We want to build a cordless pool-cleaning robot on tracks for private owners who are sick of hoses and floating cables. It has to scrub and vacuum floor and walls of pools up to 100 m² and 2.5 m deep. One charge should last 1.5 hours at an average of 80 W, and the pump should move about 15 m³/h. It must catch sand down to 0.2 mm and hold at least 2.5 litres of dirt. People must be able to empty it without turning the machine over.

It should fit a shelf 480 mm long, 450 wide and 280 high, and weigh no more than 8.5 kg dry. Owners will haul it out by hand full of water, so reckon with 150 N on whatever they grab. Expect sun, chlorine and 32 °C water. It needs IP68, and nothing in the water may run above 30 V DC, the limit for pool basins. A child's finger mustn't reach the pump, and the drives must stop when the machine leaves the water.

We're planning 20,000 a year, at a works cost under 170 euros including the battery. We're an injection moulding shop with a hand assembly line. Our presses take side cores, but we can't do two-shot or insert moulding, so please don't count on either.

# The design

**What the pool asks for**

About 7.5 kg dry, less an estimated 6.4 litres displaced, leaves roughly 11 N of weight in the water. That is what the tracks carry up a wall. On land, the handle sees 150 N. At 2.5 m the water presses with 0.25 bar, so the dry housing is to be tested at 0.5 bar.

**1. One dry box ahead of one basket**

The box must hold two drive motors, a pump motor and the battery. With a shaft out of each side to its track, it lies across the machine and comes out 248 mm wide over its flange. The basket's lid is 129 mm across, even turned sideways. Side by side they need 377 mm, but a 450 mm machine has only 374 mm between two 38 mm tracks. Stacked, floor clearance, box, this basket and a lid reach about 290 mm, over the 280 limit; a flatter basket would fit, but the dirt would have to climb round the box to reach it. So they stand in line: brush, box, basket. A separate sealed can for each motor would need the same three shaft seals, plus cables and glands between the cans.

**2. Dirt goes in below and comes out at the top**

Water enters a 140 × 34 mm floor slot, lifts a rubber flap and passes the basket's 180 µm mesh. It then runs forward to the pump and back through a duct in the lid. A bag opened from below would mean turning the machine over. Here the lid opens 100° and the basket lifts straight out. Inside, it is 196 × 112 mm at the top and 156 mm deep. Less its inlet chimney and the well in its lid, that is about 2.8 litres.

**3. The pump also holds it on the wall**

The impeller is 70 mm across, with a 24 mm hub and 29 mm lead. At 3,000 rpm and 15% slip: 34 cm² × 1.23 m/s = 15 m³/h. It needs an estimated 0.16 N m and the motor gives 0.175, which is a thin margin: the torque must be measured before the motor is chosen.

The grille passes about 25 cm², so the jet leaves at 1.7 m/s and pushes with 7 N. If it follows the slats at 35°, that gives 4 N onto the wall and nearly 6 N up it. Suction under the skirt must add the rest of the grip.

The pump motor hangs from a die-cast aluminium seat that stands in the water flow, because a plastic wall would hold its heat in the box. A partition separates it from the cells.

**4. Two drive motors, and none for the brush**

Two motors let the robot turn on the spot. Each gives 0.6 N m at 133 rpm. A 15-tooth pinion and the 75-tooth ring inside the front wheel give 5:1, so with 10% loss 2.7 N m reaches the wheel, or 40 N at the track. Speed is 133/5 × 0.42 m = 11 m/min.

A separate brush motor would add a fourth shaft seal and its own cost. Instead, a 17-tooth gear on the roller meshes with the right wheel's ring. The brush turns at 117 rpm, its fins move 2.5 times as fast as the track, and they sweep dirt toward the slot. The price is uneven load: 0.4 N m allowed at the brush takes 1.8 N m from the right wheel and leaves about 14 N of pull there. Encoders on both motors let the controller keep them in step.

Tooth force on the pinion is 0.6 N m / 11.25 mm = 53 N, acting 61 mm out from the motor's face. A journal in the side frame, close beside the teeth, takes most of it, so that the shaft bends little in its lip seal. The acetal pinion sits loosely on a sintered stainless hexagon and can lean to the shaft.

**5. Tracks without a tensioner**

Each TPU track is moulded 2% short. With a modulus near 20 MPa, 38 × 3.5 mm × 2% gives about 50 N in each run. The two runs together exceed the 82 N pull at the current limit, so the slack side of a new track stays taut. This saves a tensioner on each side, but nothing takes up later relaxation, and a loss of 18% uses up the margin. The loss must be measured; if it is more, the track needs a shorter mould or a tensioner.

**6. Seven cells in series**

Eight lithium cells reach 33.6 V when full, over the limit; seven reach 29.4 V. Seven pairs of 3.0 Ah cells give 25.9 V × 6.0 Ah = 155 Wh, or 1.94 h at 80 W when new. Cells of 2.4 Ah have the same size, cost less and charge in four fifths of the time, but their 124 Wh would last 1.55 h only when new, and 1.3 h on a run spent wholly on walls. Six pairs of 3.0 Ah cells would give 133 Wh: 1.67 h when new, but 1.3 h once aged to 80%.

**7. Lifting and sinking level**

The handle bar is screwed to the shell, the shell to the side frames, and these to the chassis. Two foam floats in the nose (181 cm³, 1.8 N) offset the heavy front. Vents let air out of the bar, the lid and the shell's hollow rim.

**Making the pieces**

- Shell, covers, lid, handle, grille, latch: moulded ASA, for the sun. Accent-coloured pieces are separate, since we have no two-shot moulding.
- Chassis, side frames, wheels, roller adapters, seal flanges, box and its cover: PP-GF30, with main walls of 2.4 to 3.5 mm and mostly 0.6° draft. Side cores form bosses and shaft collars.
- Pinions, roller gear, bushings, retaining discs, roller holders: moulded acetal, which runs wet.
- Basket, shroud and ducts: moulded PP. The mesh is cut hot and hot-plate welded, since it can't be moulded in.
- Impeller: moulded PA6-GF30, parted along its blades.
- Brush sleeve and flaps: moulded EPDM; intake skirt: moulded TPE. The sleeve is moulded curled, with an open seam.
- Roller tube and brush clip: PVC extrusions, sawn to length.
- Bought: motors, cells, 8 × 19 × 7 shaft seals, O-rings, sponge cord, glands, relief valve, button, charging socket, screws.

**Cables**

Two sealed cables run from button and socket along the chassis wall and through glands into the box. All other wires stay dry, and those between box and cover have loops that let it lift 85 mm before anything is unplugged. None crosses a moving joint.

**Assembly**

1. Fit gearmotors, seals and battery into the box. Fit pump motor and boards to its cover, close it on the O-ring, and draw 0.5 bar of vacuum through the relief valve.
2. Add impeller, shroud and duct cover.
3. Fit skirt, drain flap, foam tape and the inlet's sponge cord to the chassis, then side frames and roller.
4. Lower the motor unit, let the pinions line it up, and screw down its feet.
5. Add button, socket, springs and floats, then the finished shell with basket and lid.
6. Fit the roller gear, bushings, tracks and wheels.

**Service**

The brush mat unclips without removing the roller. The six shell screws are reached through the track loops. The battery then lies under the box cover and its twelve screws.

**Check against the brief**

- Size 480 × 450 × 280 mm: met, 430 × 400 × 251.
- Mass 8.5 kg: met on the estimate of 7.5 kg; to be weighed.
- 1.5 h: 1.94 h by nominal capacity at 80 W; to be tested. A run spent wholly on walls, at an estimated 3.8 A, lasts 6.0 Ah / 3.8 A = 1.58 h, and a battery aged to 80% gives 155 Wh × 80% / 80 W = 1.55 h. Both pass by about 5% or less on estimates, so the current on walls and the run of an aged pack must still be measured. An aged battery on walls alone will miss it: 4.8 Ah / 3.8 A = 1.3 h. That stays open: it takes 3.8 A × 1.5 h / 80% = 7.1 Ah, so 3.6 Ah cells, unless the buyer wants 1.5 h only at the 80 W average.
- 100 m²: the 262 mm brush sweeps 263 m² in 1.5 h, 2.6 times the floor. A 10 × 10 m pool 2.5 m deep adds 100 m² of wall, so it is 1.3 times both, before turns and overlap take their share. Route to be tested.
- Walls: to be tested; grip depends on the skirt's suction.
- 15 m³/h: to be tested. About a fifth may leak in past the slot.
- 0.2 mm sand: the 180 µm mesh holds it, but the 0.3 mm that the basket needs round its inlet would let some past. A ring of 4 mm sponge cord closes that gap: it stands on ribs round the inlet, and the basket's flared mouth squeezes it by 1 mm. The basket meets it only on the last 1.5 mm of its way down, and so slides freely. Whether the cord seals, stays in place and lets the lid close lightly is to be tested.
- 2.5 litres: met by volume, about 2.8; suction with a full basket to be tested. Emptied upright: met.
- 30 V: met, 29.4 V.
- IP68 at 2.5 m: to be tested.
- 32 °C water: motor and cell temperatures to be tested.
- Sun and chlorine: not shown. Tracks, acetal gears, NBR seals and the aluminium seat with its stainless screws need ageing tests in dosed water and sunlight, to settle grades and coating.
- 150 N at the handle: bar, screws and shell to be tested.
- Child's finger: the grid's gaps are 4.6 mm and the comb's 4.4. Under the comb's tips, below the impeller, 4.4 mm stays open too. Fourteen teeth, over the pump seat's four screws and the cover's front rib, are 2.1 mm shorter, since they would strike; 3.5 mm or less is open there. Were all the teeth so short, 6.5 mm would be open under the others. To be tested with a finger probe.
- Stopping out of water: two electrodes sense it, but 128 mm up inside the chassis they stay wet until it drains that far. The delay is to be tested; if it is long, they must sit higher.
- Cost: not costed; parts, moulding and assembly must be priced against the 170 euros before release. The wheel-driven brush, the tracks without tensioners, brushed motors, standard cells and wheels common to both sides serve it.

design.py (build123d, millimetres) builds the pieces and their assembly, and ends with product, the parts list, where each made piece names the folder of its shop programs. Its other words: bodies: what moves as one, the first standing still; joins: how the copies of a body hold; joints: a tree, each at 0 in the pose drawn; stops: copies that meet at the end of a range; couples: gears, screws, belts and cables; rolls: how it runs on the floor; springs: their two ends; cables: drawn only; order: each copy with the way it comes from, and how far; show: about six seconds of the product at work; along: threaded on before the wire is fixed; limbs: a latch, tab or flap that bends as part of its piece; carries: the load of its use; yearly: how many are made in a year; spec: the ratings, loads, sizes and flows of such a product; drives: what moves each axis. Part 1 of 3:

FILE: design.py
"""Cordless tracked pool cleaner. x is across, y runs to the rear, z is up; the origin lies on the floor under the middle of the front axle."""
import functools
import math

from build123d import *


def polar(r, degrees, at=(0, 0)):
    return at[0] + r * math.cos(math.radians(degrees)), at[1] + r * math.sin(math.radians(degrees))


def mirrored(half):
    """A whole outline from its right half."""
    return [*half, *((-p[0], *p[1:]) for p in reversed(half) if p[0])]


def oblong(width, length, r=0, at=(0, 0)):
    return [(at[0] + i * width / 2, at[1] + j * length / 2, r) for i, j in ((1, -1), (1, 1), (-1, 1), (-1, -1))]


def both(*spots):
    return [(side * x, y) for x, y in spots for side in (-1, 1)]


# ---------------------------------------------------------------- sizes
DRAFT = 0.6  # degrees, on walls, ribs and bores
SHUT_OFF = 4  # degrees, where one half of a mould shuts on the other
WALL = 2.4  # covers, ducts
HEAVY = 3.0  # shell, chassis, frames, motor box
SEAM = 0.5  # gap between two covers
CORNER, HEAVY_CORNER = WALL / 2, HEAVY / 2  # radii inside the corners of walls; the outside has one wall more
ROOT = 0.7  # radius at the root of a rib or boss
GATE_GAP = 0.6  # room for the vestige of a gate

# Thread-forming screws: pilot hole, clearance hole, boss
PILOT = {2.9: 2.35, 3.5: 2.85, 4.2: 3.4}
CLEAR = {2.9: 3.2, 3.5: 3.9, 4.2: 4.6}
BOSS = {2.9: 6.0, 3.5: 7.2, 4.2: 8.6}

# Tracks
TRACK_IN, TRACK_OUT = 162, 200
TRACK_PITCH, TRACK_TEETH = 10.5, 92
BELT, CLEAT, TOOTH = 3.5, 3.0, 3.5  # the band, the ribs on it, the teeth in it
TOOTH_END = 192  # the teeth stop short of the outer edge
TRACK_FREE = 0.98  # its free length over its fitted one: in TPU of 85 Shore A each run pulls with about 50 N
FRONT_TEETH, REAR_TEETH = 40, 23
FRONT_R, REAR_R = (n * TRACK_PITCH / math.tau for n in (FRONT_TEETH, REAR_TEETH))  # at the middle of the band
WHEELBASE = 315
FRONT = (0, FRONT_R + BELT / 2 + CLEAT)  # axles, as (y, z)
REAR = (WHEELBASE, REAR_R + BELT / 2 + CLEAT)
AXLE_SPAN, AXLE_FALL = math.dist(FRONT, REAR), math.degrees(math.atan2(REAR[1] - FRONT[1], WHEELBASE))

# Wet gears, 20 degrees
MODULE, RING_TEETH, PINION_TEETH, BRUSH_TEETH = 1.5, 75, 15, 17
BACKLASH = 0.3
GEAR_ROOT = 0.8  # radius at the foot of the acetal gears' teeth
GEAR_IN, GEAR_OUT = 163.5, 170.8
SHANK_D, HUB_AF, HUB_LENGTH = 17.6, 11, 10  # the pinion's shank, and the steel hexagon that drives it
PINION = (MODULE * (RING_TEETH - PINION_TEETH) / 2, FRONT[1])

# Brush roller
BRUSH_R, BRUSH_LENGTH, FINS, TABS = 38, 262, 14, 18
BRUSH_BITE = 1  # the floor bends the fins by so much; they are drawn straight
BRUSH_REACH = MODULE * (RING_TEETH - BRUSH_TEETH) / 2
BRUSH_ANGLE = 180 + math.degrees(math.asin((FRONT[1] - BRUSH_R + BRUSH_BITE) / BRUSH_REACH))  # from +y toward +z, about the front axle
BRUSH = (BRUSH_REACH * math.cos(math.radians(BRUSH_ANGLE)), BRUSH_R - BRUSH_BITE)
BRUSH_SEAM = 270 - 4.5 * 360 / FINS  # where the sleeve's seam points, as the roller rests between two fins
SEAM_GAP, SEAM_NECK, SEAM_BEAD, SEAM_R = 0.7, 2.5, 3.5, (28, 31.5)  # half widths of the seam's two ribs; where their beads begin and end
CLIP_END = 128  # the clip lies between two stops of the seam
TUBE_PLAY = 1  # between each end of the tube and its adapter
TUBE_D, TUBE_WALL, TUBE_KEYS = 40, 2, 4

# Hull: height, nose, half width at the waist, half width at the hips, tail
HULL_ROWS = [(45, -71, 161.3, 160, 315), (75, -68, 160.7, 159.4, 313), (105, -65.5, 160, 158.5, 311.5), (135, -62.5, 159.3, 156.5, 309),
             (165, -58.5, 157.6, 152, 305), (195, -53.5, 153, 143, 298), (225, -47.5, 144, 129, 289), (255, -40, 130, 109, 277)]
NOSE_SWEEP = [(0.28, 2.2), (0.53, 8), (0.75, 18), (0.88, 30), (0.96, 49), (0.993, 80)]  # share of the half width, distance behind the nose
TAIL_SWEEP = [(0.965, 42), (0.85, 17), (0.5, 3.5)]
WAIST_Y, HIPS_Y = 80, 240
# Dome: y, crown, fall at x = 100, further fall of the shoulder at x = 150, width of the rounded ridge
DOME_STEP = 30
DOME_ROWS = [(-75, 202, 10, 40, 300), (-45, 218, 10, 36, 300), (-15, 229, 9, 29, 300), (15, 236.5, 10, 17, 280), (45, 242.5, 12, 10, 230),
             (75, 246, 13, 8, 170),
             (105, 248, 14, 8, 120), (135, 249, 15, 8, 85), (165, 249, 16, 8, 60), (195, 248, 16.5, 8, 45), (225, 245.5, 17, 7, 38),
             (255, 241, 17, 6, 35),
             (285, 233, 16, 6, 35), (315, 221, 15, 6, 35)]
# Seams, as right halves of (x, y, corner radius)
OPENING = [(144.5, -2), (144, 60, 900), (137, 150, 1400), (126, 250, 130), (106, 305)]
TRAY = [(140.5, -30), (140, 60, 900), (133, 150, 1400), (119.5, 264, 24), (66, 275, 300)]
BAR_EDGE = [(180, 20), (105, -3.5, 330), (36, -10, 600)]
LID_EDGE = [(180, 97), (105, 74, 400), (49.6, 65, 7), (49.6, 48.5, 1)]
BAR_SEAM = (-52, 206)  # a point of the seam under the handle bar, which falls to the rear at 45 degrees
NOSE_BOTTOM, ARCH_R = 94, 66
DECK, BAR_DECK = 192, 189  # floors of the seats under the covers and under the bar
# Hand scoop: y and height of its floor
SCOOP_ROWS = [(-70, 150), (-58, 152.5), (-46, 156), (-34, 161.5), (-22, 169), (-10, 179.5), (2, 193), (14, 208)]
SCOOP_HALF, SCOOP_R, INSERT = 82, 15, 2.2
BLANK, BLANK_D, BLEND = (119, 46), 34, 2
LAMP = (92, 41)
BAR_HOLES = [(-55, -18), (55, -18)]
GRILLE_HALF, GRILLE_CLIP, GRILLE_CLIP_Y, GRILLE_CATCH = 44, 16, 217, 223
GRILLE = [(35, 171, 16), (GRILLE_HALF, 202, 60), (GRILLE_HALF, 230, 80), (39, 263, 12)]
BEZEL = 4
LOUVRES, LOUVRE_PITCH, LOUVRE_START = 8, 10, 178
VENTS, VENT_Y, VENT_LENGTH = (-27, -9, 9, 27), 72, 24
LATCH = [(41, 23, 3), (48.3, 48.6, 1)]

# Lid's hinge and latch
HINGE, HINGE_X, LID_SWING = (280, 197.6), 66, 100
HINGE_PIN, HINGE_LENGTH, KNUCKLE, ARM, NOTCH = 4, 238, 5.4, 3.6, 4.8
HINGE_SEAT = HINGE_PIN - 0.05  # the hole that holds the pin
NOTCH_FLOOR = [(260, DECK), (279, DECK), (310, 186.3)]  # its slope is the stop of the open lid
LATCH_PIVOT, LATCH_ARM_X, LATCH_SPRING_Y = (53, 231), 38, 67
LATCH_SWING, LATCH_SPRING_Z = 12, (226, 240)
CATCH_Y, CATCH_Z = 55, 215  # rear edge and top of the floor that the hook goes under
DUCT_HALF, DUCT_FRONT, DUCT_KNEE, DUCT_REAR = 49, 114, 223, 262
DUCT_FLOOR, DUCT_RIM, DUCT_LIP, DUCT_RISE = 198, 222, 229.5, 40

# The deck shuts the pump's suction off from the room under the lid; the basket's lid covers its hole
COVERED = DECK + 0.3
BASKET_HOLE, OVERLAP = (214, 124), 2.5
RIM_VENTS = [((0, 277), 224), ((-82, 273), 212), ((82, 273), 212)]  # place and sill; they let the air out of the shell's hollow rim

# Screw places of the body
BAR_SCREWS = both((96, -26), (114, -10))
COVER_SCREWS = both((124, 16), (112, 70))
INSERT_SCREWS, INSERT_FEET, INSERT_FOOT = both((66, 21)), both((55, -30)), 149.5
LID_POSTS = both((120, 102))
DUCT_SCREWS = both((55, 148), (55, 232))
SKIRT_SCREWS = [(95, 106), (165, 89), (232, 73)]  # shell to side frame, as (y, z)
FRAME_SCREWS = [(-6, 96), (90, 44), (135, 98), (205, 44), (263, 44), (263, 72)]  # side frame to chassis
NOSE_RIB = ((-17, 55), (-52, 86))

# Chassis and side frames
FLOOR, RIM = 16, 140
TUB_HALF, TUB_FRONT, TUB_REAR, TUB_CORNER = 139, -36, 290, 24
TAPE, TAPE_WIDTH, TAPE_GAP = 3, 6, 2  # the seal between the chassis's rim and the shell
LUG_X, SPIGOT_D, JOURNAL_D = 112, 25, 24  # each side frame is located by its rear spigot in a lug, and by its journal in the wall
FRAME_SEAT, CUP_D = 148.4, 13  # the face that lies on the chassis's bosses, and the cups that sink the screws' heads
RIB_Y, CABLE_WAY = 36, (131, 96)  # the basket's guides, from its middle; x and z of the cables that lie in them
PANEL = [(-45, 60), (45, 60)]  # power button and charging socket in the rear wall, as (x, z)
PLATE_IN, PLATE_OUT, GUARD_X = 152, 155, 161
GUARD_R = (65, 36.6)  # they cover the track's teeth to their roots
STUB_D, STUB_END = 24, 188
BUSH_D = 29
HOLDER_D, HOLDER_SPAN = 26.4, 19  # the roller holder's spigot; from its axis to each screw

# Wheels: places along the axle, from the middle of the robot
WHEEL_IN, WEB, COVER_SEAT, WHEEL_OUT = 163.2, 172, 195.5, 199
CLIP_R = 21.3  # outside of the wheel cover's legs
ROLLER_END = BRUSH_LENGTH / 2
HOLDER_X, HEX_X, HEX_AF = 137.5, 155.1, 11

# Basket, intake and floats
BASKET_Y, BASKET_FLOOR, BASKET_TOP, BASKET_SIZE = 201, 34, COVERED, (200, 116)
BASKET_WALL, BASKET_DRAFT, CHIMNEY_TOP, BASKET_CATCH = 2.2, 1.5, 68, BASKET_TOP - 22
MESH, MESH_WIDTHS, MESH_Z = 0.3, (174, 90), (40, 168)
GRIP_SCREWS, WELL, WELL_DEPTH, HOOK = both((37, 0)), (110, 62), 24, 24
INTAKE = (140, 34)
INLET_CORD, INLET_LEDGE = 4, 32.3  # the sponge cord round the intake's collar, and the top of the ribs that it stands on
BASKET_SPRINGS = both((86, BASKET_Y))
FLAP = 1.6
INLET_PLUGS = both((20, -15.5), (60, -15.5))
DRAIN_Y, DRAIN_PLUGS, DRAINS = 274, both((25, -10), (75, -10)), both((23, 3), (69, 3))
LID_RIBS = (-20, 0, 20)  # under the basket's lid
LID_VENTS = both((80, -35), (80, -10), (80, 10), (80, 35))  # the basket's air leaves by these
SKIRT_SIZE, SKIRT_PITCH, SKIRT_GAP, MOUTH = (228, 76), 18, 4, 11  # the tabs clear the floor by the gap, those ahead of the intake by the mouth
INTAKE_SCREWS = both((104, BASKET_Y - 26), (104, BASKET_Y + 26))
# The floats lift the heavy nose: it sinks level, and lies on both axles with the pump off
FLOAT_X, FLOAT_Y, FLOAT_Z, FLOAT_SIZE, FLOAT_R = 107, -13, 81, (36, 26, 100), 6

# Motor box and pump
BOX_HALF, BOX_Y, BOX_LENGTH, BOX_FLOOR, BOX_RIM = 109.3, 73.5, 112, 30, 120
BOX_PLAN = oblong(2 * BOX_HALF, BOX_LENGTH, 9, (0, BOX_Y))
MOTOR_WALL, COLLAR_X = 3.5, 110
MOTOR_FACE, COVER_TOP = COLLAR_X - MOTOR_WALL, BOX_RIM + MOTOR_WALL
BOX_SCREWS = [(0, 8.5), (0, 138.5), *both((57, 8.5), (113.2, 13.6), (118.5, 84), (113.2, 133.4), (57, 138.5))]
BOX_FEET = both((92, 34), (92, 110))
BOX_RIBS, COVER_RIBS, GUSSETS = (-66, -22, 22, 66), (-70, -45, 45, 70), (38, 58, 106)
PARTITION_Y, PARTITION_HALF, PARTITION_TOP = 82.3, 42, 106  # between the pump motor and the cells
CORD, GROOVE_IN, GROOVE_WIDTH, GROOVE_DEPTH = 3, -0.2, 4, 2.35  # the main O-ring, 200 x 3, is stretched 2.6% round the groove's inner wall
COLLAR, COLLAR_D, COLLAR_BORE = 10, 47, 40
FLANGE_SCREWS = [polar(27, a) for a in (0, 120, 240)]
GEARMOTOR_SCREWS = [polar(15.5, a) for a in (45, 135, 225, 315)]  # M3 on the 31 circle of a 37 mm gearbox
PUMP_SCREWS = [polar(15, a) for a in (45, 135, 225, 315)]
SEAT_SPIGOT, SEAT_D, SEAT_REACH = 53, 62, 35  # the pump motor's aluminium seat
SEAT_PILOT, SEAT_PILOT_DEPTH = 3, 8.2  # to the drill's tip: the holes stay blind
SEAT_SCREWS = [polar(SEAT_REACH, a) for a in (45, 135, 225, 315)]
SHAFT_D, SHAFT_FLAT, DRIVE_SHAFT, PUMP_SHAFT = 8, 7, 28.5, 40
SEAL_D, SEAL_WIDTH = 19, 7  # rotary shaft seal 8 x 19 x 7
PUMP_Y, IMPELLER_D, IMPELLER_LEAD, IMPELLER_Z, BLADES = 53, 70, 29, 146, 3
SHROUD_TOP, VANE_PITCH, VANES, COMB_TEETH = 170, 6, 12, 40
# What the comb's teeth leave open over the cover; the short ones stand over the pump seat's screws and the cover's front rib
COMB_GAPS, SHORT_TEETH = (4.4, 6.5), {4, 5, 14, 15, 24, 25, *range(27, 33), 34, 35}
SHROUD_SCREWS = both((54, 36), (54, 78))
GLANDS, VALVE, DESICCANT = both((88, 110)), (-88, 47), (-90, 104)
CABLE_D, GLAND_THREAD, GLAND_HEIGHT, PANEL_DEPTH = 3.2, 9, 18, 14
POUCH = (10, 34, 30)
ELECTRODES, ELECTRODE_TOP = [(80, 89), (96, 89)], COVER_TOP + 4
PIPE_D, PIPE_Z = 5, (113.5, 227.5)
CELL_D, CELL_LENGTH, CELL_PITCH, SERIES, CELL_RING = 18.4, 65, 20, 7, 0.3
PACK_Y, CELL_Z, STRAP, PAD, SHEET = 105, BOX_FLOOR + HEAVY + 1.5, 0.3, 10, 0.5
PACK_TOP = CELL_Z + CELL_LENGTH + 1.5
SENSOR_Y, SENSOR_Z = PACK_Y - CELL_PITCH / 2, 68
COLUMNS = [CELL_PITCH * (k - SERIES // 2) for k in range(SERIES)]
BOARD_Z, BOARD_T = 112, 1.6  # the face that lies on the bosses
# Boards: middle, size, screw holes from the middle
CONTROLLER = ((-67, 53.5), (74, 60), both((33, -26), (33, 26)))
PROTECTION = ((53, 53.5), (46, 60), both((19, -26), (19, 26)))
INDICATOR = ((92, 46), (24, 46), [(0, -19), (0, 8.5)])
# Plugs: middle of the row of pins as (x, y), and pitch
PLUGS = {"supply": ((-91.5, 71), 3.96), "pump": ((-81.5, 71), 3), "right drive": ((-66.5, 71), 2.5), "left drive": ((-47, 71), 2.5),
         "button": ((-90, 79.5), 2), "panel": ((-78, 79.5), 2),
         "battery": ((69, 69.5), 5), "output": ((38, 69.5), 3.96), "taps": ((53, 76.5), 2), "charge": ((71, 56), 2.5), "thermistor": ((71, 47), 2),
         "lamps": ((88, 62), 2), "electrodes": ((99.5, 62), 2)}


# ---------------------------------------------------------------- shapes that many pieces use
def slope(degrees=DRAFT):
    return math.tan(math.radians(degrees))


def outline(corners, z=0, grow=0):
    """A closed wire round corners (x, y, radius), moved outward by grow."""
    spots = [Vector(c[0], c[1], z) for c in corners]
    hand = math.copysign(1, sum(a.cross(b).Z for a, b in zip(spots, spots[1:] + spots[:1])))
    bends = []
    for k, corner in enumerate(corners):
        u, v = (spots[k] - spots[k - 1]).normalized(), (spots[(k + 1) % len(spots)] - spots[k]).normalized()
        tip = spots[k] + Vector(u.Y + v.Y, -u.X - v.X) * (hand * grow / (1 + u.dot(v)))
        turn = math.atan2(u.cross(v).Z, u.dot(v))
        if len(corner) > 2 and corner[2]:
            r = max(corner[2] + grow * hand * math.copysign(1, turn), 0.3)
            reach = r * math.tan(abs(turn) / 2)
            bends.append((tip - u * reach, tip + (v - u).normalized() * r * (1 / math.cos(turn / 2) - 1), tip + v * reach))
        else:
            bends.append((tip,))
    edges = []
    for bend, following in zip(bends, bends[1:] + bends[:1]):
        edges += [Edge.make_three_point_arc(*bend)] if len(bend) == 3 else []
        edges.append(Edge.make_line(bend[-1], following[0]))
    return Wire(edges)


def prism(corners, z0, z1, grow=0, draft=0):
    """The outline at z0, carried to z1; it narrows on the way by the draft."""
    if not draft:
        return Solid.extrude(Face(outline(corners, z0, grow)), (0, 0, z1 - z0))
    return Solid.make_loft([outline(corners, z0, grow), outline(corners, z1, grow - abs(z1 - z0) * slope(draft))], ruled=True)


def across(corners, x0, x1, grow=0, draft=0):
    """The same for an outline of (y, z), carried along x."""
    return prism(corners, x0, x1, grow, draft).moved(Location(Plane.YZ))


def lengthwise(corners, y0, y1, grow=0, draft=0):
    """The same for an outline of (x, z), carried along y."""
    return prism(corners, -y0, -y1, grow, draft).moved(Location(Plane.XZ))


def rod(d, z0, z1, at=(0, 0), draft=0):
    """A round post or hole, d across at z0; it narrows toward z1 by the draft."""
    base, high = Plane((*at, z0), x_dir=(1, 0, 0), z_dir=(0, 0, z1 - z0)), abs(z1 - z0)
    return Solid.make_cone(d / 2, d / 2 - high * slope(draft), high, base) if draft else Solid.make_cylinder(d / 2, high, base)


def rod_x(d, x0, x1, at, draft=0):
    return rod(d, x0, x1, at, draft).moved(Location(Plane.YZ))


def turned(profile, at=(0, 0)):
    """A profile of (radius, z, corner radius), revolved about z."""
    return Solid.revolve(Face(outline(profile).moved(Location(Plane.XZ))), 360, Axis.Z).moved(Pos(*at))


def rib(a, b, root, tip, thick):
    """A straight rib from a to b, thick at its tip and drafted toward its root."""
    side = (Vector(*b) - Vector(*a)).normalized().cross(Vector(0, 0, thick / 2))
    return prism([(p.X, p.Y) for p in (Vector(*a) + side, Vector(*b) + side, Vector(*b) - side, Vector(*a) - side)], tip, root, draft=-DRAFT)


def boss(screw, tip, root, at):
    return rod(BOSS[screw], tip, root, at, -DRAFT)


def pilot(screw, mouth, floor, at):
    """The cored hole for a thread-forming screw, with its lead-in."""
    r, way = PILOT[screw] / 2, math.copysign(1, floor - mouth)
    return turned([(0, mouth), (r + 0.4, mouth), (r, mouth + 0.5 * way), (r - abs(floor - mouth) * slope(), floor), (0, floor)], at)


def creases(shape, inside=True, skip=frozenset()):
    """The sharp inside corners of a shape, or its sharp outside edges."""
    met, found = {}, ShapeList()
    for face in shape.faces():
        for edge in (edge for edge in face.edges() if edge not in skip):
            normal = face.normal_at(edge @ 0.5)
            if edge in met and normal.dot(met[edge]) < math.cos(math.radians(25)) and (normal.cross(met[edge]).dot(edge % 0.5) < 0) == inside:
                found.append(edge)
            met[edge] = normal
    return found


def nearest(edges, *spots):
    """The edge at each spot, on the right and on the left."""
    return [min(edges, key=lambda edge: edge.distance_to((side * x, y, z))) for x, y, z in spots for side in (-1, 1)]


def roots(builder):
    """The inside corners that the last feature has made."""
    kept = set(builder.obj_before.edges()) & set(builder.part.edges())
    before = creases(builder.obj_before, skip=kept)
    return [edge for edge in creases(builder.part, skip=kept) if all(old.distance_to(edge @ 0.5) > 0.01 for old in before)]


def turns(shape, count, start=0):
    return [shape.rotate(Axis.Z, start + 360 * k / count) for k in range(count)]


def sides(shape):
    return [shape, shape.mirror(Plane.YZ)]


def on_axle(x, at, turn=0):
    """The place of a piece whose z points outboard along an axle, its x to the rear; turn is from +y toward +z."""
    side = math.copysign(1, x)
    return Location(Plane((x, *at), x_dir=(0, 1, 0), z_dir=(side, 0, 0))) * Rot(0, 0, side * turn)


# ---------------------------------------------------------------- the skin; t is the depth under it
@functools.cache
def hull(t=0):
    """The body's wall, lofted through level rings."""
    rings = []
    for z, nose, waist, hips, tail in HULL_ROWS:
        half = [(0, nose), *((share * waist, nose + back) for share, back in NOSE_SWEEP), (waist, WAIST_Y),
                (0.65 * waist + 0.35 * hips, (WAIST_Y + HIPS_Y) / 2),
                (hips, HIPS_Y), *((share * hips, tail - ahead) for share, ahead in TAIL_SWEEP), (0, tail)]
        rings.append([Vector(x, y, z) for x, y in half])
    steps = [0]
    for a, b in zip(rings[3], rings[3][1:]):
        steps.append(steps[-1] + (b - a).length)
    curve = lambda points, side: Edge.make_spline([Vector(side * p.X, p.Y, p.Z) for p in points], [Vector(side, 0), Vector(-side, 0)],
            parameters=steps, scale=False)
    wires = []
    for k, ring in enumerate(rings):
        edge, below, above, points = curve(ring, 1), rings[max(k - 1, 0)], rings[min(k + 1, len(rings) - 1)], []
        for p, low, high in zip(ring, below, above):
            way = edge.tangent_at(p)
            inward = Vector(-way.Y, way.X)
            points.append(p + inward * t * math.hypot(1, (high - low).dot(inward) / (high.Z - low.Z)))
        wires.append(Wire([curve(points, 1), curve(points, -1)]))
    return Solid.make_loft(wires)


def crown(x, y):
    """The dome's height over a place."""
    k = min(max(int((y - DOME_ROWS[0][0]) // DOME_STEP), 0), len(DOME_ROWS) - 2)
    near = DOME_ROWS[min(max(k - 1, 0), len(DOME_ROWS) - 4):][:4]
    weights = [math.prod((y - other[0]) / (row[0] - other[0]) for other in near if other is not row) for row in near]
    return sum(w * (top - fall * (math.hypot(x, ridge) - ridge) / (math.hypot(100, ridge) - ridge) - shoulder * (x / 150) ** 6)
               for w, (_, top, fall, shoulder, ridge) in zip(weights, near))


@functools.cache
def dome(t=0):
    """All that lies under the top of the body."""
    def under(x, y):
        normal = Vector(crown(x - 0.5, y) - crown(x + 0.5, y), crown(x, y - 0.5) - crown(x, y + 0.5), 1)
        return Vector(x, y, crown(x, y) - t * normal.length)

    wires = []
    for y, *_ in DOME_ROWS:
        top = Edge.make_spline([under(x, y) for x in range(-168, 169, 21)], parameters=list(range(17)))
        wires.append(Wire([top, *Wire.make_polygon([top @ 1, (168, y, 20), (-168, y, 20), top @ 0], close=False).edges()]))
    return Solid.make_loft(wires)


@functools.cache
def scoop(t=0, brim=None):
    """The hand's way under the handle bar; with brim, all that lies so far above its floor."""
    wires = []
    for k, (y, z) in enumerate(SCOOP_ROWS):
        (y0, z0), (y1, z1) = SCOOP_ROWS[max(k - 1, 0)], SCOOP_ROWS[min(k + 1, len(SCOOP_ROWS) - 1)]
        floor, half = z - t * math.hypot(1, (z1 - z0) / (y1 - y0)), SCOOP_HALF + t
        corners = [(95, z + brim), (103, z + 110)] if brim else [(half - 1, floor, SCOOP_R + t), (half + 2, floor + 100)]
        wires.append(outline(mirrored(corners), -y).moved(Location(Plane.XZ)))
    return Solid.make_loft(wires)


def before_bar_edge(grow=0):
    return prism(mirrored([(180, -90), *BAR_EDGE]), 120, 260, grow - 2.5, -1.5)


def over_bar_seam(grow=0):
    (y, z), low = BAR_SEAM, RIM + TAPE_WIDTH + HEAVY + 1
    return across([(y - 40, z + 40), (y + z - low, low), (y + 100, low), (y + 100, z + 60), (y - 40, z + 60)], -175, 175, grow)


@functools.cache
def shell_form(t=0):
    """The shell as a solid: the skin, less the seats of bar, covers and insert."""
    step = WALL + 0.3 + t
    under_bar = hull(step) & lengthwise(mirrored([(170, 100), (170, BAR_DECK - 48), (122, BAR_DECK)]), -90, 60, -t)
    bar_seat = (before_bar_edge(t) & over_bar_seam(t)) - under_bar
    rebate = prism(mirrored(OPENING), 185, 265, t - 0.5, -1) - dome(step)
    tray = prism(mirrored(TRAY), DECK - t, 265, t - 0.5, -1.5)
    tray = tray.fillet(HEAVY_CORNER + t, tray.faces().sort_by(Axis.Z)[0].edges())
    notch = prism(oblong(NOTCH, 40, 0, (HINGE_X, HINGE[0] + 8)), 188, 265, t,
                  -1).fuse(prism(oblong(NOTCH, 40, 0, (HINGE_X, HINGE[0] + 8)), 188, 180, t, 1))
    notch &= across([*NOTCH_FLOOR, (310, 270), (260, 270)], 40, 90, t)
    cups = [rod(8 + 2 * t, INSERT_FOOT - t, 180, at, -1) for at in INSERT_FEET]
    form = ((hull(t) & dome(t)) - bar_seat - rebate - tray - sides(notch) - scoop(INSERT + t) - cups).solid()
    if t in (0, HEAVY):
        mouth = [edge for edge in form.edges() if abs((p := edge @ 0.5).X) < SCOOP_HALF + 8 and p.Y < -40 and RIM < p.Z < DECK]
        form = form.fillet(CORNER if t else BLEND, mouth)
    # Radii at the scoop's brink and in the bar's seat; inside, under the seats of covers and bar and round the hinge's notches
    brink = (0, 5, DECK - t)
    if t == 0:
        form = form.fillet(BLEND, nearest(creases(form, inside=False), brink))
        form = form.fillet(CORNER, nearest(creases(form), (130, 4, 181), (146, 8, 165)))
    if t == HEAVY:
        seats = [(136, 150, 214), (0, 279, 229), (30, 285, 225), (106, 280, 210), (152, 13, 171), (149, -1.5, 158)]
        form = form.fillet(CORNER, nearest(creases(form, inside=False), brink, *seats))
        cheeks = [edge for edge in creases(form, inside=False) if NOTCH / 2 < abs(abs((p := edge @ 0.5).X) - HINGE_X) < 7 and p.Y > 268]
        form = form.fillet(0.8, cheeks)
        form = form.fillet(CORNER, nearest(creases(form, inside=False), (87, -26, 186), (86, -9, 186), (111, -33, 186)))
    return form


def below_shell(lift=0):
    """All that lies under the shell's lower edge: wheel arches, and the skirts that follow the tracks."""
    arch = [(-23, 133.7, 5), (*polar(ARCH_R / math.cos(math.radians(39)), 67, FRONT), ARCH_R), (61, 97.5, 5)]
    flank = [(-100, 0), (-100, NOSE_BOTTOM), (-39, NOSE_BOTTOM, 8), *arch, (226, 63, 10), (243, 63, 5), (247, NOSE_BOTTOM, 5), (340, NOSE_BOTTOM),
             (340, 0)]
    middle = [(-100, 0), (-100, NOSE_BOTTOM), (340, NOSE_BOTTOM), (340, 0)]
    return across(middle, -118, 118, lift).fuse(*sides(across(flank, 118, 190, lift)))


def skirt_face(y, z):
    """x of the flat that a skirt screw bears on."""
    return round(max(p.X for p, _ in hull().find_intersection_points(Axis((0, y, z), (1, 0, 0)))) - 0.3, 1)


def pin_slots(grow=0):
    """Open downward in the cheeks of the hinge's notches: the pin bears upward, the knuckles on the floor."""
    (y, z), r = HINGE, HINGE_PIN / 2 + 0.1
    foot, head = r + 13 * slope(SHUT_OFF), r - r * slope(SHUT_OFF)
    slot = across([(y - foot, z - 13), (y + foot, z - 13), (y + head, z + r, r - 0.1), (y - head, z + r, r - 0.1)], HINGE_X - 7, HINGE_X + 7, grow)
    top = z + r + 0.5  # from here down the slots' edges lean into the notch, for the steel that shuts there
    return sides(slot - prism(oblong(NOTCH, 40, 0, (HINGE_X, y)), top, 180, (top - 188) * slope(1), SHUT_OFF))


def rim_vents(grow=0):
    return [prism(oblong(6, 8, 1.5, at), sill - grow, 240, grow, -SHUT_OFF) for at, sill in RIM_VENTS]


def make_shell():
    with BuildPart() as shell:
        add(shell_form() - shell_form(HEAVY) - below_shell())
        # In the deck: bosses, a dam under the duct's mouth, and ways for the duct cover, the basket, the light pipe and the air
        add([boss(3.5, DECK - 13.5, DECK - 1, at) for at in INSERT_SCREWS])
        add(rib((3.5 - DUCT_HALF, DUCT_FRONT + 1.2), (DUCT_HALF - 3.5, DUCT_FRONT + 1.2), DECK - 1, DUCT_FLOOR - 0.5, 1.6))
        add(prism(hood_plan(DUCT_FRONT - 0.8), DECK - 6, DECK + 1, 0.2) & prism(oblong(120, 120, 0, (0, 77)), 180, 200), mode=Mode.SUBTRACT)
        add([prism(oblong(*BASKET_HOLE, 10, (0, BASKET_Y)), DECK - 6, DECK + 1), *rim_vents()], mode=Mode.SUBTRACT)
        add([rod(CLEAR[3.5], BAR_DECK - 4, DECK + 1, at) for at in BAR_SCREWS + COVER_SCREWS], mode=Mode.SUBTRACT)
        add([rod(PIPE_D + 1.5, DECK - 4, DECK + 1, LAMP), rod(PIPE_D + 8, DECK - 4, DECK - 0.5, LAMP, 45)], mode=Mode.SUBTRACT)
        # The hinge pin turns in these holes; it is pressed in from the right, and driven out from the left
        add(sides(rod_x(HINGE_PIN + 0.2, 100, 130, HINGE)), mode=Mode.SUBTRACT)
        add([rod(CLEAR[3.5], INSERT_FOOT - 4, INSERT_FOOT + 1, at) for at in INSERT_FEET] + pin_slots(), mode=Mode.SUBTRACT)
        add([pilot(3.5, DECK, DECK - 12, at) for at in INSERT_SCREWS], mode=Mode.SUBTRACT)
        add([hole for at in SKIRT_SCREWS for hole in sides(rod_x(CLEAR[4.2], 150, 165, at) + rod_x(9, skirt_face(*at), 165, at))], mode=Mode.SUBTRACT)
    return shell.part


def make_handle_bar():
    with BuildPart() as bar:
        room = (hull(WALL) & dome(WALL)).solid()
        add((hull() & dome() & prism(oblong(400, 200, 0, (0, -60)), RIM, 260)) - room.fillet(CORNER, creases(room, inside=False).sort_by(Axis.Z)[-2:]))
        # The lip that the fingers hook under, a stiffening rib from boss to boss, and the bosses with their webs
        edge = mirrored([(180, -90), *BAR_EDGE])
        lip = (prism(edge, 217, 240, -0.9, -1) - prism(edge, 216, 241, -2.7, 1)) & prism(oblong(166, 60), 217, 240, draft=-3)
        inner, outer = BAR_SCREWS[1::2]
        haunches = lengthwise(mirrored([(inner[0], 240), (inner[0], 192), (86, 192, 8), (52, 206, 40)]), inner[1] - 3, inner[1] + 3)
        stiffener = rib(*BAR_SCREWS[:2], 235, 192, 1.3) & haunches
        webs = [web for end in (outer, (inner[0], outer[1])) for web in sides(rib(inner, end, 235, BAR_DECK, 1.2))]
        add([part & dome(WALL / 2) for part in (lip, stiffener)])
        fillet(roots(bar), ROOT)
        add([part & dome(WALL / 2) for part in (*webs, *(boss(3.5, BAR_DECK, 235, at) for at in BAR_SCREWS))])
        add(before_bar_edge(-SEAM) & over_bar_seam(-SEAM), mode=Mode.INTERSECT)
        add([pilot(3.5, BAR_DECK, crown(*at) - 4.5, at) for at in BAR_SCREWS], mode=Mode.SUBTRACT)
        add([prism(oblong(8, 5.5, 2.7, at), 220, 240) for at in BAR_HOLES], mode=Mode.SUBTRACT)  # air vents
    return bar.part


def insert_lugs():
    return mirrored([(74, -4), (74, 28, 5), (58, 28, 5), (58, 12, 3)])


def make_handle_insert():
    with BuildPart() as insert:
        add((scoop(INSERT - 0.1) & hull(1)) - scoop(brim=SCOOP_R - 2))
        add(prism(insert_lugs(), DECK, DECK + INSERT))
        fillet(creases(insert.part).sort_by(Axis.Z)[0], CORNER)
        add(prism(oblong(200, 60), DECK + INSERT, 260), mode=Mode.SUBTRACT)
        add([boss(3.5, INSERT_FOOT, 172, at) - scoop(INSERT / 2) for at in INSERT_FEET])
        add(scoop(), mode=Mode.SUBTRACT)
        add([rod(CLEAR[3.5], DECK - 1, DECK + 4, at) for at in INSERT_SCREWS]
            + [pilot(3.5, INSERT_FOOT, INSERT_FOOT + 12.2, at) for at in INSERT_FEET], mode=Mode.SUBTRACT)
    return insert.part


@functools.cache
def cover_form(t=0):
    """The dome with the finger dish, the latch's channel and the round blank sunk in it."""
    dish = Solid.make_loft([Wire([Edge.make_ellipse(a + t, b + 1.15 * t, Plane((0, -12, z)))]) for z, a, b in ((190, 81, 16), (250, 91, 49))],
                           ruled=True)
    channel = prism(mirrored([(38, 0), (48.7, 42, 60), (48.7, 80)]), CATCH_Z - t, 255, t, -4)
    channel = channel.fillet(CORNER + t, channel.faces().sort_by(Axis.Z)[0].edges())
    blank = rod(BLANK_D + 1.2 * t - 3, -t, 15, draft=-26)
    blank = blank.fillet(CORNER + t, blank.faces().sort_by(Axis.Z)[0].edges()).moved(Pos(*BLANK, crown(*BLANK) - 3.4) * Rot(6, 19, 0))
    form = (dome(t) - dish - channel - blank).solid()
    if t == WALL:  # under the brink between dish and channel
        form = form.fillet(BLEND, nearest(creases(form, inside=False), (0, 19, CATCH_Z - t)))
    if t in (0, WALL):
        top = max(form.faces(), key=lambda face: len(face.inner_wires()))
        form = form.fillet(CORNER if t else BLEND, [edge for wire in top.inner_wires() for edge in wire.edges()])
    return form


def lid_edge(grow=0):
    return prism(mirrored([(180, 330), *LID_EDGE]), 185, 265, grow)


def make_front_cover():
    plan = mirrored([(180, -30), *LID_EDGE[:3], (LID_EDGE[2][0], CATCH_Y + 0.2)])
    with BuildPart() as cover:
        add((cover_form() - cover_form(WALL)) & prism(mirrored([(OPENING[0][0], -30), *OPENING[1:]]), DECK + INSERT + 0.6, 260, -SEAM - 0.3))
        add(prism(plan, 250, 185, -SEAM - 0.1, -DRAFT), mode=Mode.INTERSECT)
        add(before_bar_edge(), mode=Mode.SUBTRACT)
        add([boss(3.5, DECK, 245, at) & dome(WALL / 2) for at in COVER_SCREWS])
        add([pilot(3.5, DECK, crown(*at) - 4.5, at) for at in COVER_SCREWS], mode=Mode.SUBTRACT)
        add(prism(oblong(3.6, 7, 1.7, LAMP), 215, 245), mode=Mode.SUBTRACT)
    return cover.part


@functools.cache
def lid_form(t=0):
    """The dome with the shallow panel that holds the vents."""
    return dome(t) - (prism(mirrored([(42, 40), (45, 92, 14)]), 235, 255, t, -20) - dome(t + 1))


def hinge_arm():
    """Its rear edge lies on the floor of the shell's notch when the lid stands open."""
    (y, z), rear = HINGE, HINGE[0] + KNUCKLE
    side = [(rear, z - 5.5, KNUCKLE), (y - 2.6, z - 5.5, KNUCKLE), (y - 28, z + 24.8), (y - 90, 238), (y - 90, 250),
            (rear + (255.5 - z) * slope(1), 250)]
    return across(side, HINGE_X - 3, HINGE_X + 3) & rib((HINGE_X, y - 95), (HINGE_X, y + 10), 250, DECK, ARM)


def duct_plan():
    return mirrored([(DUCT_HALF, DUCT_FRONT - 9), (DUCT_HALF, DUCT_REAR, 3)])


def over_duct_floor(t=0):
    """The floor rises to the rear, clear of the shell's rim as the lid swings."""
    end = polar(70, DUCT_RISE, (DUCT_KNEE, DUCT_FLOOR))
    return across([(90, DUCT_FLOOR), (DUCT_KNEE, DUCT_FLOOR, 30), end, (end[0], 270), (90, 270)], -70, 70, -t)


def make_lid():
    pivot_y, pivot_z = LATCH_PIVOT
    spring, clip_x = (0, LATCH_SPRING_Y), GRILLE_HALF - 2.6
    with BuildPart() as lid:
        add(lid_form() - lid_form(WALL))
        add(sides(hinge_arm() & lid_form(WALL / 2)))
        fillet([edge for edge in roots(lid) if edge.length > 80], CORNER)
        for limit in (hull(), prism(mirrored(OPENING), 185, 260, -SEAM - 0.3), lid_edge()):
            add(limit, mode=Mode.INTERSECT)
        add(((prism(mirrored(GRILLE), 225, 255, BEZEL) - prism(mirrored(GRILLE), 225, 255, GATE_GAP)) & dome(-1.1)) - dome(WALL / 2))
        add(prism(mirrored(GRILLE), 225, 255, -3.5), mode=Mode.SUBTRACT)
        add([prism(oblong(2.2, VENT_LENGTH, 1, (x, VENT_Y)), 235, 255) for x in VENTS], mode=Mode.SUBTRACT)
        # Under it: walls of the outlet duct, bosses, rests, ribs, the grille's catches, the latch's lugs, stops and peg
        plan, lug_x, clip_y = duct_plan(), LATCH_ARM_X + 3.4, (GRILLE_CLIP_Y - GRILLE_CLIP / 2 - 1, GRILLE_CLIP_Y + GRILLE_CLIP / 2 + 1)
        walls = prism(plan, DUCT_RIM, 255, draft=-DRAFT) - prism(plan, DUCT_RIM, 255, -1.4, DRAFT) - prism(oblong(120, 20, 0, (0, DUCT_FRONT - 10)),
                215, 260)
        walls -= prism(oblong(110, 60, 0, (0, DUCT_REAR)), 215, DUCT_LIP) - over_duct_floor(WALL)
        hung = [walls, *(boss(3.5, DUCT_RIM, 255, at) for at in DUCT_SCREWS),
                *(rod(7, DECK, 245, at, -DRAFT) for at in LID_POSTS),
                rib((0.7 - DUCT_HALF, DUCT_FRONT + 1.2), (DUCT_HALF - 0.7, DUCT_FRONT + 1.2), 255, 238.5, 1.4),
                *sides(rib((DUCT_HALF - 0.7, HINGE[0] - 37), (HINGE_X, HINGE[0] - 37), 245, DUCT_RIM + 3.5, 1.4)),
                *sides(rib((clip_x, clip_y[0]), (clip_x, clip_y[1]), 250, GRILLE_CATCH, 1.4)),
                *sides(rib((lug_x, pivot_y - 3.8), (lug_x, pivot_y + 7.5), 250, pivot_z - 4, 2.8)),
                *sides(rib((lug_x - 14, pivot_y + 6.3), (lug_x, pivot_y + 6.3), 250, pivot_z + 5.6, 1.4)),
                rod(8, LATCH_SPRING_Z[1], 250, spring, -1), rod(4.6, LATCH_SPRING_Z[1] - 3, 250, spring, -1)]
        add([part & lid_form(WALL / 2) for part in hung])
        add([pilot(3.5, DUCT_RIM, crown(*at) - 2.8, at) for at in DUCT_SCREWS]
            + [rod(4, DECK, crown(*at) - 3, at, DRAFT) for at in LID_POSTS], mode=Mode.SUBTRACT)
        add(rod(2.4, LATCH_SPRING_Z[1] - 3, 243, spring), mode=Mode.SUBTRACT)
        # The hinge pin's knurl sits in the right knuckle, which the shell's notch holds in place; the left knuckle is free on it
        knuckles = [rod_x(d, x - 4, x + 4, HINGE) for d, x in ((HINGE_SEAT, HINGE_X), (HINGE_PIN + 0.2, -HINGE_X))]
        add(sides(rod_x(2.95, LATCH_ARM_X, LATCH_ARM_X + 8, LATCH_PIVOT)) + knuckles, mode=Mode.SUBTRACT)
    return lid.part


def louvre(k, x=0):
    """Section of a slat as (y, z): it rises to the rear, and so does the jet."""
    y = LOUVRE_START + k * LOUVRE_PITCH
    z = crown(x, y + 8) + 0.6
    return [(y, z - 5.6), (y + 1.6, z - 5.6), (y + 8.2, z - 0.9), (y + 8.2, z), (y + 6.2, z), (y, z - 4.5)]


def through_sections(section):
    return Solid.make_loft([outline(section(x), x).moved(Location(Plane.YZ)) for x in (-GRILLE_HALF, 0, GRILLE_HALF)])


def under_louvres(x):
    """All that lies under a line that zigzags through the slats."""
    ridge = [(y, z) for k in range(LOUVRES) for (y0, z0), _, _, (y1, z1), _, _ in [louvre(k, x)]
             for y, z in ((y0 - 0.2, z0 + 0.7), (y1 + 0.2, z1 - 0.3))]
    return [(165, ridge[0][1]), *ridge, (270, ridge[-1][1] - 4), (270, 190), (165, 190)]


def clip_notch(foot=230):
    front, rear = (GRILLE_CLIP_Y + way * (GRILLE_CLIP / 2 + 0.7) for way in (-1, 1))
    return [(front, foot), (rear, foot), *((y, crown(GRILLE_HALF - 4, y) + 0.1) for y in (rear, front))]


def make_grille():
    plan, x, under = mirrored(GRILLE), GRILLE_HALF - 3.8, through_sections(under_louvres)
    with BuildPart() as grille:
        add((prism(plan, 225, 260) & dome(-1.8)) - dome(-0.05))
        add((prism(plan, 255, 225, -3.6, 1) & dome(-0.8)) - dome(6.5))
        add([prism(plan, 225, 260, -6, -1) - under, prism(plan, 255, 225, -6, -1) & under], mode=Mode.SUBTRACT)
        add([through_sections(functools.partial(louvre, k)) & prism(plan, 225, 260, -4.8) for k in range(LOUVRES)])
        # A clip at each side, with a notch for a blade over it
        add(sides(across(clip_notch(), x - 0.2, x + 6)), mode=Mode.SUBTRACT)
        clip = [(x - 1.7, 238.5), (x - 1.4, 219), (x - 0.3, 219), (x + 1.3, 222.4), (x + 1.3, GRILLE_CATCH - 0.05), (x - 0.1, GRILLE_CATCH - 0.05),
                (x - 0.25, 238.5)]
        add(sides(lengthwise(clip, 200, 235) & rib((x - 4, GRILLE_CLIP_Y), (x + 4, GRILLE_CLIP_Y), 240, 218, GRILLE_CLIP)))
    return grille.part


def latch_hook():
    catch = CATCH_Z - WALL - 0.15
    return [(CATCH_Y + 1.4, 234), (CATCH_Y + 1, catch), (CATCH_Y - 1.8, catch), (CATCH_Y - 1.8, catch - 1), (CATCH_Y + 1.6, catch - 5),
            (CATCH_Y + 3.5, catch - 5), (CATCH_Y + 3.9, 234)]


def latch_taper():
    """The width of the hook, which narrows toward its barb."""
    return lengthwise(mirrored([(13 + (z - CATCH_Z) * slope(SHUT_OFF), z) for z in (200, 240)]), 45, 65)


def make_latch():
    (pivot_y, pivot_z), seat, spring = LATCH_PIVOT, LATCH_SPRING_Z[0], (0, LATCH_SPRING_Y)
    relief = [(10, LATCH[1][1]), (6, LATCH[1][1] - GATE_GAP)]  # opposite the lid's gate
    with BuildPart() as latch:
        add(prism(mirrored([*LATCH, *relief]), pivot_z + 1, 250, draft=1) & dome(0.2))
        add(prism(mirrored([(x, y, 4) for x, y, _ in LATCH]), pivot_z - 5, 250, -2, 1) & dome(WALL), mode=Mode.SUBTRACT)
        fillet(creases(latch.part), CORNER)
        # Arms, tail with the spring's cup, and hook
        arm = [(pivot_y - 5.5, 245), (pivot_y - 22, 245), (pivot_y - 22, 234), (pivot_y - 5, pivot_z - 4), (pivot_y + 7, pivot_z - 4),
               (pivot_y + 7, 235), (pivot_y - 5.5, 235)]
        add(sides(across(arm, 30, 45) & rib((LATCH_ARM_X, pivot_y - 21), (LATCH_ARM_X, pivot_y + 6.8), 245, pivot_z - 4, 2.8) & dome(WALL / 2)))
        add(prism(mirrored([(LATCH_ARM_X + 1, CATCH_Y + 1.4), (LATCH_ARM_X + 1, pivot_y + 9, 2), (7, LATCH_SPRING_Y + 8, 8)]), 232.6, 235))
        add(rod(12, 233, seat - 2, spring, 1))
        fillet(roots(latch), ROOT)
        add(across(latch_hook(), -16, 16) & latch_taper())
        fillet([edge for edge in roots(latch) if edge.center().Y > CATCH_Y + 3], CORNER)
        add(rod(8.4, seat, 236, spring, -1), mode=Mode.SUBTRACT)
        add(sides(rod_x(3.2, LATCH_ARM_X - 3, LATCH_ARM_X + 3, LATCH_PIVOT)), mode=Mode.SUBTRACT)
    return latch.part


def duct_form(t=0):
    return prism(duct_plan(), DUCT_RIM + t, DUCT_FLOOR - 1, -t, 1) & over_duct_floor(t)


def make_lid_duct():
    with BuildPart() as duct:
        add(duct_form())
        add([prism(oblong(16, 11, 4, (x - math.copysign(2.5, x), y)), DUCT_RIM - WALL, DUCT_RIM) - duct_form(WALL / 2) for x, y in DUCT_SCREWS])
        add([duct_form(WALL), prism(oblong(120, 20, 0, (0, DUCT_FRONT - 10)), 190, 230)], mode=Mode.SUBTRACT)
        add((over_duct_floor() - over_duct_floor(WALL)) & prism(oblong(2 * DUCT_HALF, 30, 0, (0, DUCT_REAR - 17)), DUCT_RIM, DUCT_LIP, draft=1))
        add([rod(CLEAR[3.5], DUCT_RIM - 4, DUCT_RIM + 1, at) for at in DUCT_SCREWS], mode=Mode.SUBTRACT)
    return duct.part


# ---------------------------------------------------------------- chassis
@functools.cache
def tub(t=0, top=RIM + 1):
    """The chassis as a solid, arched over the roller."""
    plan = oblong(2 * TUB_HALF, TUB_REAR - TUB_FRONT, TUB_CORNER, (0, (TUB_FRONT + TUB_REAR) / 2))
    arch = BRUSH_R + 1.5
    housing = across([(-90, 0), (BRUSH[0] + arch + 0.9, 0), (BRUSH[0] + arch, BRUSH[1] + arch, arch), (-90, BRUSH[1] + arch)], -150, 150, t)
    form = (prism(plan, FLOOR + t, top, t * (slope() - 1), -DRAFT) - housing).solid()
    return form.fillet(HEAVY_CORNER + HEAVY - t, [edge for edge in creases(form, inside=False) if edge.center().Z < top - 1])


def tub_side(z):
    """x of the chassis's outer face."""
    return TUB_HALF + (z - FLOOR) * slope()


def intake(grow=0, top=44):
    return prism(oblong(*INTAKE, 3, (0, BASKET_Y)), top, FLOOR - 1, grow, -1)


def hull_slice(t, z0, z1):
    return hull(t) & prism(oblong(400, 500, 0, (0, 120)), z0, z1)


def level_ring(t, z):
    """The skin's outline at a height."""
    return hull_slice(t, z - 1, z).faces().sort_by(Axis.Z)[-1].outer_wire()


def faired(ring, spans=40):
    """The same ring as splines of few spans."""
    return Wire([Edge.make_spline(half.positions([k / spans for k in range(spans + 1)]), [half % 0, half % 1]) for half in ring.edges()])


def make_sealing_tape():
    """It is stretched round the rim and stands on its ledge, above the wheel arches; the shell slides down over its sloping shoulder."""
    with BuildPart() as tape:
        add(Solid.make_loft([level_ring(HEAVY + TAPE_GAP - TAPE, RIM), level_ring(HEAVY + TAPE_GAP - TAPE, RIM + TAPE_WIDTH - 2),
                             level_ring(HEAVY + 1, RIM + TAPE_WIDTH)], ruled=True))
        add(hull_slice(HEAVY + TAPE_GAP + 0.2, RIM - 1, RIM + TAPE_WIDTH + 1), mode=Mode.SUBTRACT)
    return tape.part


def spring_peg(floor):
    """Its eight ribs bite into the spring's end coil."""
    star = [polar((5.3, 4.6)[k % 2], 22.5 * k) for k in range(16)]
    return turned([(0, floor - 1), (5.22, floor - 1), (5.18, floor + 2.5), (4.4, floor + 4), (4.25, BASKET_FLOOR), (0, BASKET_FLOOR)]) & prism(star,
            floor - 1, BASKET_FLOOR, draft=DRAFT)


def lug():
    """It stands out from the rear wall on a rounded root and takes the inner end of a rear axle; its inner face is drafted to the rear."""
    (y, z), x, root = REAR, LUG_X + HEAVY, TUB_REAR + 0.1
    side = [(TUB_REAR - 2, FLOOR + 5), (y + 17, z - 16, 13), (y + 17, z + 14, 13), (TUB_REAR - 2, z + 44)]
    plan = [(LUG_X - 4.3, root - 0.8), (x + 4, root - 0.8), (x, root, HEAVY_CORNER), (x, y + 20), (LUG_X + 0.2, y + 20),
            (LUG_X - 0.3, root, HEAVY_CORNER)]
    return across(side, LUG_X - 5, x + 5) & Solid.extrude(Face(outline(plan, FLOOR)), (0, (RIM - FLOOR) * slope(), RIM - FLOOR))


def on_rear_wall(x, z):
    """The place of a part whose z points out of the rear wall."""
    return Pos(x, TUB_REAR + (z - FLOOR) * slope(), z) * Rot(-90 - DRAFT, 0, 0)

def make_chassis():
    floor, top, (cable_x, cable_z) = FLOOR + HEAVY, RIM + TAPE_WIDTH - 0.3, CABLE_WAY
    pocket, front, rear = FLOAT_SIZE[0] / 2 + 1.4, FLOAT_Y - FLOAT_SIZE[1] / 2 - 0.3, FLOAT_Y + FLOAT_SIZE[1] / 2 + 1.4
    with BuildPart() as chassis:
        add([tub(top=RIM), hull_slice(HEAVY + 0.7, RIM - HEAVY, RIM)])
        fillet(creases(chassis.part), HEAVY_CORNER)
        add(sides(lug()))
        trough = [faired(level_ring(HEAVY + TAPE_GAP + wall, top)).moved(Pos(0, 0, z - top)) for wall, z in ((1.8, RIM - 1), (1.6, top))]
        add(hull_slice(HEAVY + TAPE_GAP, RIM, top) - Solid.make_loft(trough, ruled=True))
        fillet([edge for edge in creases(chassis.part) if edge.distance_to(trough[0].moved(Pos(0, 0, 1))) < 0.2], ROOT)
        add([part for at in FRAME_SCREWS for part in sides(rod_x(BOSS[4.2], FRAME_SEAT, TUB_HALF - 1, at, -DRAFT))])
        fillet(roots(chassis), CORNER)
        add(tub(HEAVY), mode=Mode.SUBTRACT)
        add(intake(2.2) & tub(HEAVY / 2))
        fillet(roots(chassis), CORNER)
        # Ribs that guide the basket and hold the cables
        for y in (BASKET_Y - RIB_Y, BASKET_Y + RIB_Y):
            ramp = lengthwise([(96, 10), (96, 48), (125, cable_z + 4), (145, cable_z + 4), (145, 10)], y - 3, y + 3)
            notch = prism(oblong(CABLE_D + 0.1, 8, 0, (cable_x, y)), cable_z - CABLE_D / 2 - 0.1, cable_z + 5, draft=-1)
            add(sides((rib((97.8, y), (TUB_HALF - 1.5, y), floor - 1, cable_z + 5, 1.2) & ramp & tub(HEAVY / 2)) - notch))
            fillet(roots(chassis), ROOT)
        # Pockets for the floats, on the arch
        walls, ribs = [], []
        for way in (-1, 1):
            x = FLOAT_X + way * pocket
            walls.append(rib((x, TUB_FRONT - 2), (x, rear + 0.6), 60, 125, 1.2))
            ribs.append(rib((x, rear), (x - way * 9, rear), 60, 124, 1.2))
            x = FLOAT_X + way * 9
            ribs += [rib((x, TUB_FRONT - 2), (x, front - 0.6), 70, 125, 1.2), rib((x, front - 2), (x, rear - 4), 60, FLOAT_Z, 1.2)]
        add([part for one in walls for part in sides(one & tub(HEAVY / 2))])
        fillet(roots(chassis), 0.5)
        add([part for one in ribs for part in sides(one & tub(HEAVY / 2))] + [Pos(*at) * spring_peg(floor) for at in BASKET_SPRINGS])
        add([boss(3.5, floor + 10.5, floor - 1, at) for at in INTAKE_SCREWS] + [rod(13, floor + 3, floor - 1, at, -1) for at in BOX_FEET])
        fillet(roots(chassis), ROOT)
        # Ribs round the intake's collar, for the inlet's cord
        end, flank = INTAKE[0] / 2, INTAKE[1] / 2
        add([rib((x, BASKET_Y + way * (flank + 1.5)), (x, BASKET_Y + way * (flank + 6)), floor - 1, INLET_LEDGE, 1.2)
             for x in (-60, -36, -12, 12, 36, 60) for way in (-1, 1)]
            + [one for y in (BASKET_Y - 9, BASKET_Y + 9)
               for one in sides(rib((end + 1.5, y), (end + 6, y), floor - 1, INLET_LEDGE, 1.2))])
        add([rod(BOSS[4.2] + 0.6, floor, floor + 4, at, -3) for at in BOX_FEET]
            + [rod(CLEAR[4.2], FLOOR - 1, floor + 1, at) for at in BOX_FEET], mode=Mode.SUBTRACT)
        add([rod(4.6, FLOOR - 1, BASKET_FLOOR - 2, at, 1) for at in BASKET_SPRINGS]
            + [pilot(3.5, FLOOR, floor + 9, at) for at in INTAKE_SCREWS], mode=Mode.SUBTRACT)
        add(intake(), mode=Mode.SUBTRACT)
        # Drain windows, and holes for their flap's plugs
        add([prism(oblong(40, 12, 3, (x, DRAIN_Y + y)), FLOOR - 1, floor + 1) for x, y in DRAINS], mode=Mode.SUBTRACT)
        add([rod(5, FLOOR - 1, floor + 1, (x, DRAIN_Y + y)) for x, y in DRAIN_PLUGS], mode=Mode.SUBTRACT)
        # For each side frame: a hole in the lug, a slot that holds the journal up and down only, and the screws' pilots
        seats = [rod_x(SPIGOT_D + 0.2, LUG_X - 1, LUG_X + 4, REAR), rod_x(SPIGOT_D + 3.4, LUG_X + 4, LUG_X + 2, REAR, 45),
                 across(oblong(JOURNAL_D + 1, JOURNAL_D + 0.2, JOURNAL_D / 2, PINION), TUB_HALF - 3.5, TUB_HALF + 3),
                 *(pilot(4.2, FRAME_SEAT, TUB_HALF - 3.5, at).moved(Location(Plane.YZ)) for at in FRAME_SCREWS)]
        add([part for seat in seats for part in sides(seat)], mode=Mode.SUBTRACT)
        add([rod(12.3, -TUB_REAR - 2, 4 - TUB_REAR, at).moved(Location(Plane.XZ)) for at in PANEL], mode=Mode.SUBTRACT)
    return chassis.part


def holder_screws():
    return [polar(HOLDER_SPAN, BRUSH_ANGLE + way, BRUSH) for way in (-90, 90)]


def round_both(front, rear, span=AXLE_SPAN):
    """The face that wraps a circle about each axle; x runs from the front axle to the rear one."""
    lean, far = math.degrees(math.acos((front - rear) / span)), (span, 0)
    a, b, c, d = polar(front, lean), polar(front, -lean), polar(rear, -lean, far), polar(rear, lean, far)
    return Face(Wire([Edge.make_three_point_arc(a, (-front, 0), b), Edge.make_line(b, c), Edge.make_three_point_arc(c, (span + rear, 0), d),
                      Edge.make_line(d, a)]))


def stub_room(at, t=WALL):
    return rod(STUB_D - 2 * t - 1.1, STUB_END - t, LUG_X - 3, at, -DRAFT)


def frame_ribs():
    """Each runs between two round bosses, given as (place, radius)."""
    a, b, c, d, e, f = ((at, CUP_D / 2 - 1) for at in FRAME_SCREWS)
    front, journal, rear = (FRONT, STUB_D / 2 - 1), (PINION, JOURNAL_D / 2 - 1), (REAR, SPIGOT_D / 2 - 1)
    for (p, r), (q, s) in ((a, front), (a, journal), (front, journal), (journal, b), (journal, c), (b, c), (b, d), (c, d), (d, e), (e, f), (e, rear),
                           (f, rear)):
        way = math.degrees(math.atan2(q[1] - p[1], q[0] - p[0]))
        yield polar(r, way, p), polar(-s, way, q)


@functools.cache
def side_frame():
    """Built with x to the rear, y up and z outboard."""
    inner, (front_r, rear_r) = PLATE_IN + 1, GUARD_R
    with BuildPart() as frame:
        extrude(round_both(*GUARD_R).moved(Pos(*FRONT, PLATE_IN) * Rot(0, 0, AXLE_FALL)), PLATE_OUT - PLATE_IN, dir=(0, 0, 1))
        # Guard rings and a rail, which keep the track in line
        for r, at in zip(GUARD_R, (FRONT, REAR)):
            add(rod(2 * r - 0.1, PLATE_OUT, GUARD_X, at, 1) - rod(2 * r - 5, GUARD_X, PLATE_OUT, at, 1))
        add(rib((FRONT[0] + 12, FRONT[1] - front_r + 2.2), (REAR[0] - 9, REAR[1] - rear_r + 2.2), inner, GUARD_X - 0.5, 2))
        # The rear axle runs on inboard to the chassis's lug, the journal's spigot into its wall; cups, bosses and ribs
        tip, shoulder = LUG_X - 2, tub_side(PINION[1] + JOURNAL_D / 2 + 1.5) + 0.02
        add([rod(SPIGOT_D, tip + 1, inner, REAR, -DRAFT), rod(SPIGOT_D, tip + 1, tip, REAR, 35), rod(STUB_D + 1, PLATE_IN - 8, inner, FRONT, -DRAFT)])
        add([rod(JOURNAL_D, TUB_HALF - 1, shoulder, PINION), rod(JOURNAL_D, TUB_HALF - 1, TUB_HALF - 2, PINION, 35),
             rod(JOURNAL_D + 2.6, shoulder, inner, PINION, -DRAFT), rod(SHANK_D + 6, GUARD_X, inner, PINION, -1)])
        add([rod(CUP_D, FRAME_SEAT, inner, at, -1) for at in FRAME_SCREWS] + [boss(4.2, PLATE_IN - 9, inner, at) for at in SKIRT_SCREWS])
        add([rod(9.5, inner, GUARD_X, at, 1) & hull(HEAVY + 0.03).moved(Location(Plane.YZ).inverse()) for at in SKIRT_SCREWS])
        add([rib(a, b, inner, PLATE_IN - 7.5, 1.8) for a, b in (*frame_ribs(), NOSE_RIB)])
        # Stub axles with keyed collars
        for at in (FRONT, REAR):
            add(rod(STUB_D + 2 * (GUARD_X - inner) * slope(), inner, STUB_END, at, DRAFT))
            collar = rod(34, GUARD_X, inner, at, -1) - rod(29, GUARD_X, inner, at, 1)
            add(collar - prism(oblong(5.4, 40, 0, at), GUARD_X - 3, GUARD_X + 1))
            add(stub_room(at), mode=Mode.SUBTRACT)
            add(boss(4.2, STUB_END - 17, STUB_END - 1, at))
        add([rod(CLEAR[4.2], FRAME_SEAT - 1, PLATE_OUT, at) for at in FRAME_SCREWS]
            + [rod(8.5, FRAME_SEAT + HEAVY, PLATE_OUT + 0.1, at, -1) for at in FRAME_SCREWS], mode=Mode.SUBTRACT)
        add([pilot(4.2, skirt_face(*at) - 1, PLATE_IN - 7, at) for at in SKIRT_SCREWS], mode=Mode.SUBTRACT)
        add([pilot(4.2, STUB_END, STUB_END - 15, at) for at in (FRONT, REAR)], mode=Mode.SUBTRACT)
        # The journal bears only next to the teeth, so that the pinion can lean to the motor's shaft
        add([rod(SHANK_D + 0.25, GUARD_X, inner, PINION, DRAFT), rod(SHANK_D + 1.4, GUARD_X, GUARD_X - 0.7, PINION, 45),
             rod(SHANK_D + 1.6, inner, TUB_HALF - 3, PINION, -DRAFT), *(rod(CLEAR[3.5], PLATE_IN - 1, GUARD_X, at) for at in holder_screws())],
            mode=Mode.SUBTRACT)
        # The roller slides out of this slot with its holders
        slot = oblong(60, HOLDER_D + 0.4, HOLDER_D / 2 + 0.1, (30 - HOLDER_D / 2 - 0.2, 0))
        add(Pos(*BRUSH) * Rot(0, 0, BRUSH_ANGLE) * prism(slot, PLATE_IN - 0.1, GUARD_X + 1, draft=-DRAFT), mode=Mode.SUBTRACT)
    return frame.part


def make_right_side_frame():
    return side_frame()


def make_left_side_frame():
    with BuildPart() as frame:
        add(side_frame().mirror(Plane.XY))
    return frame.part
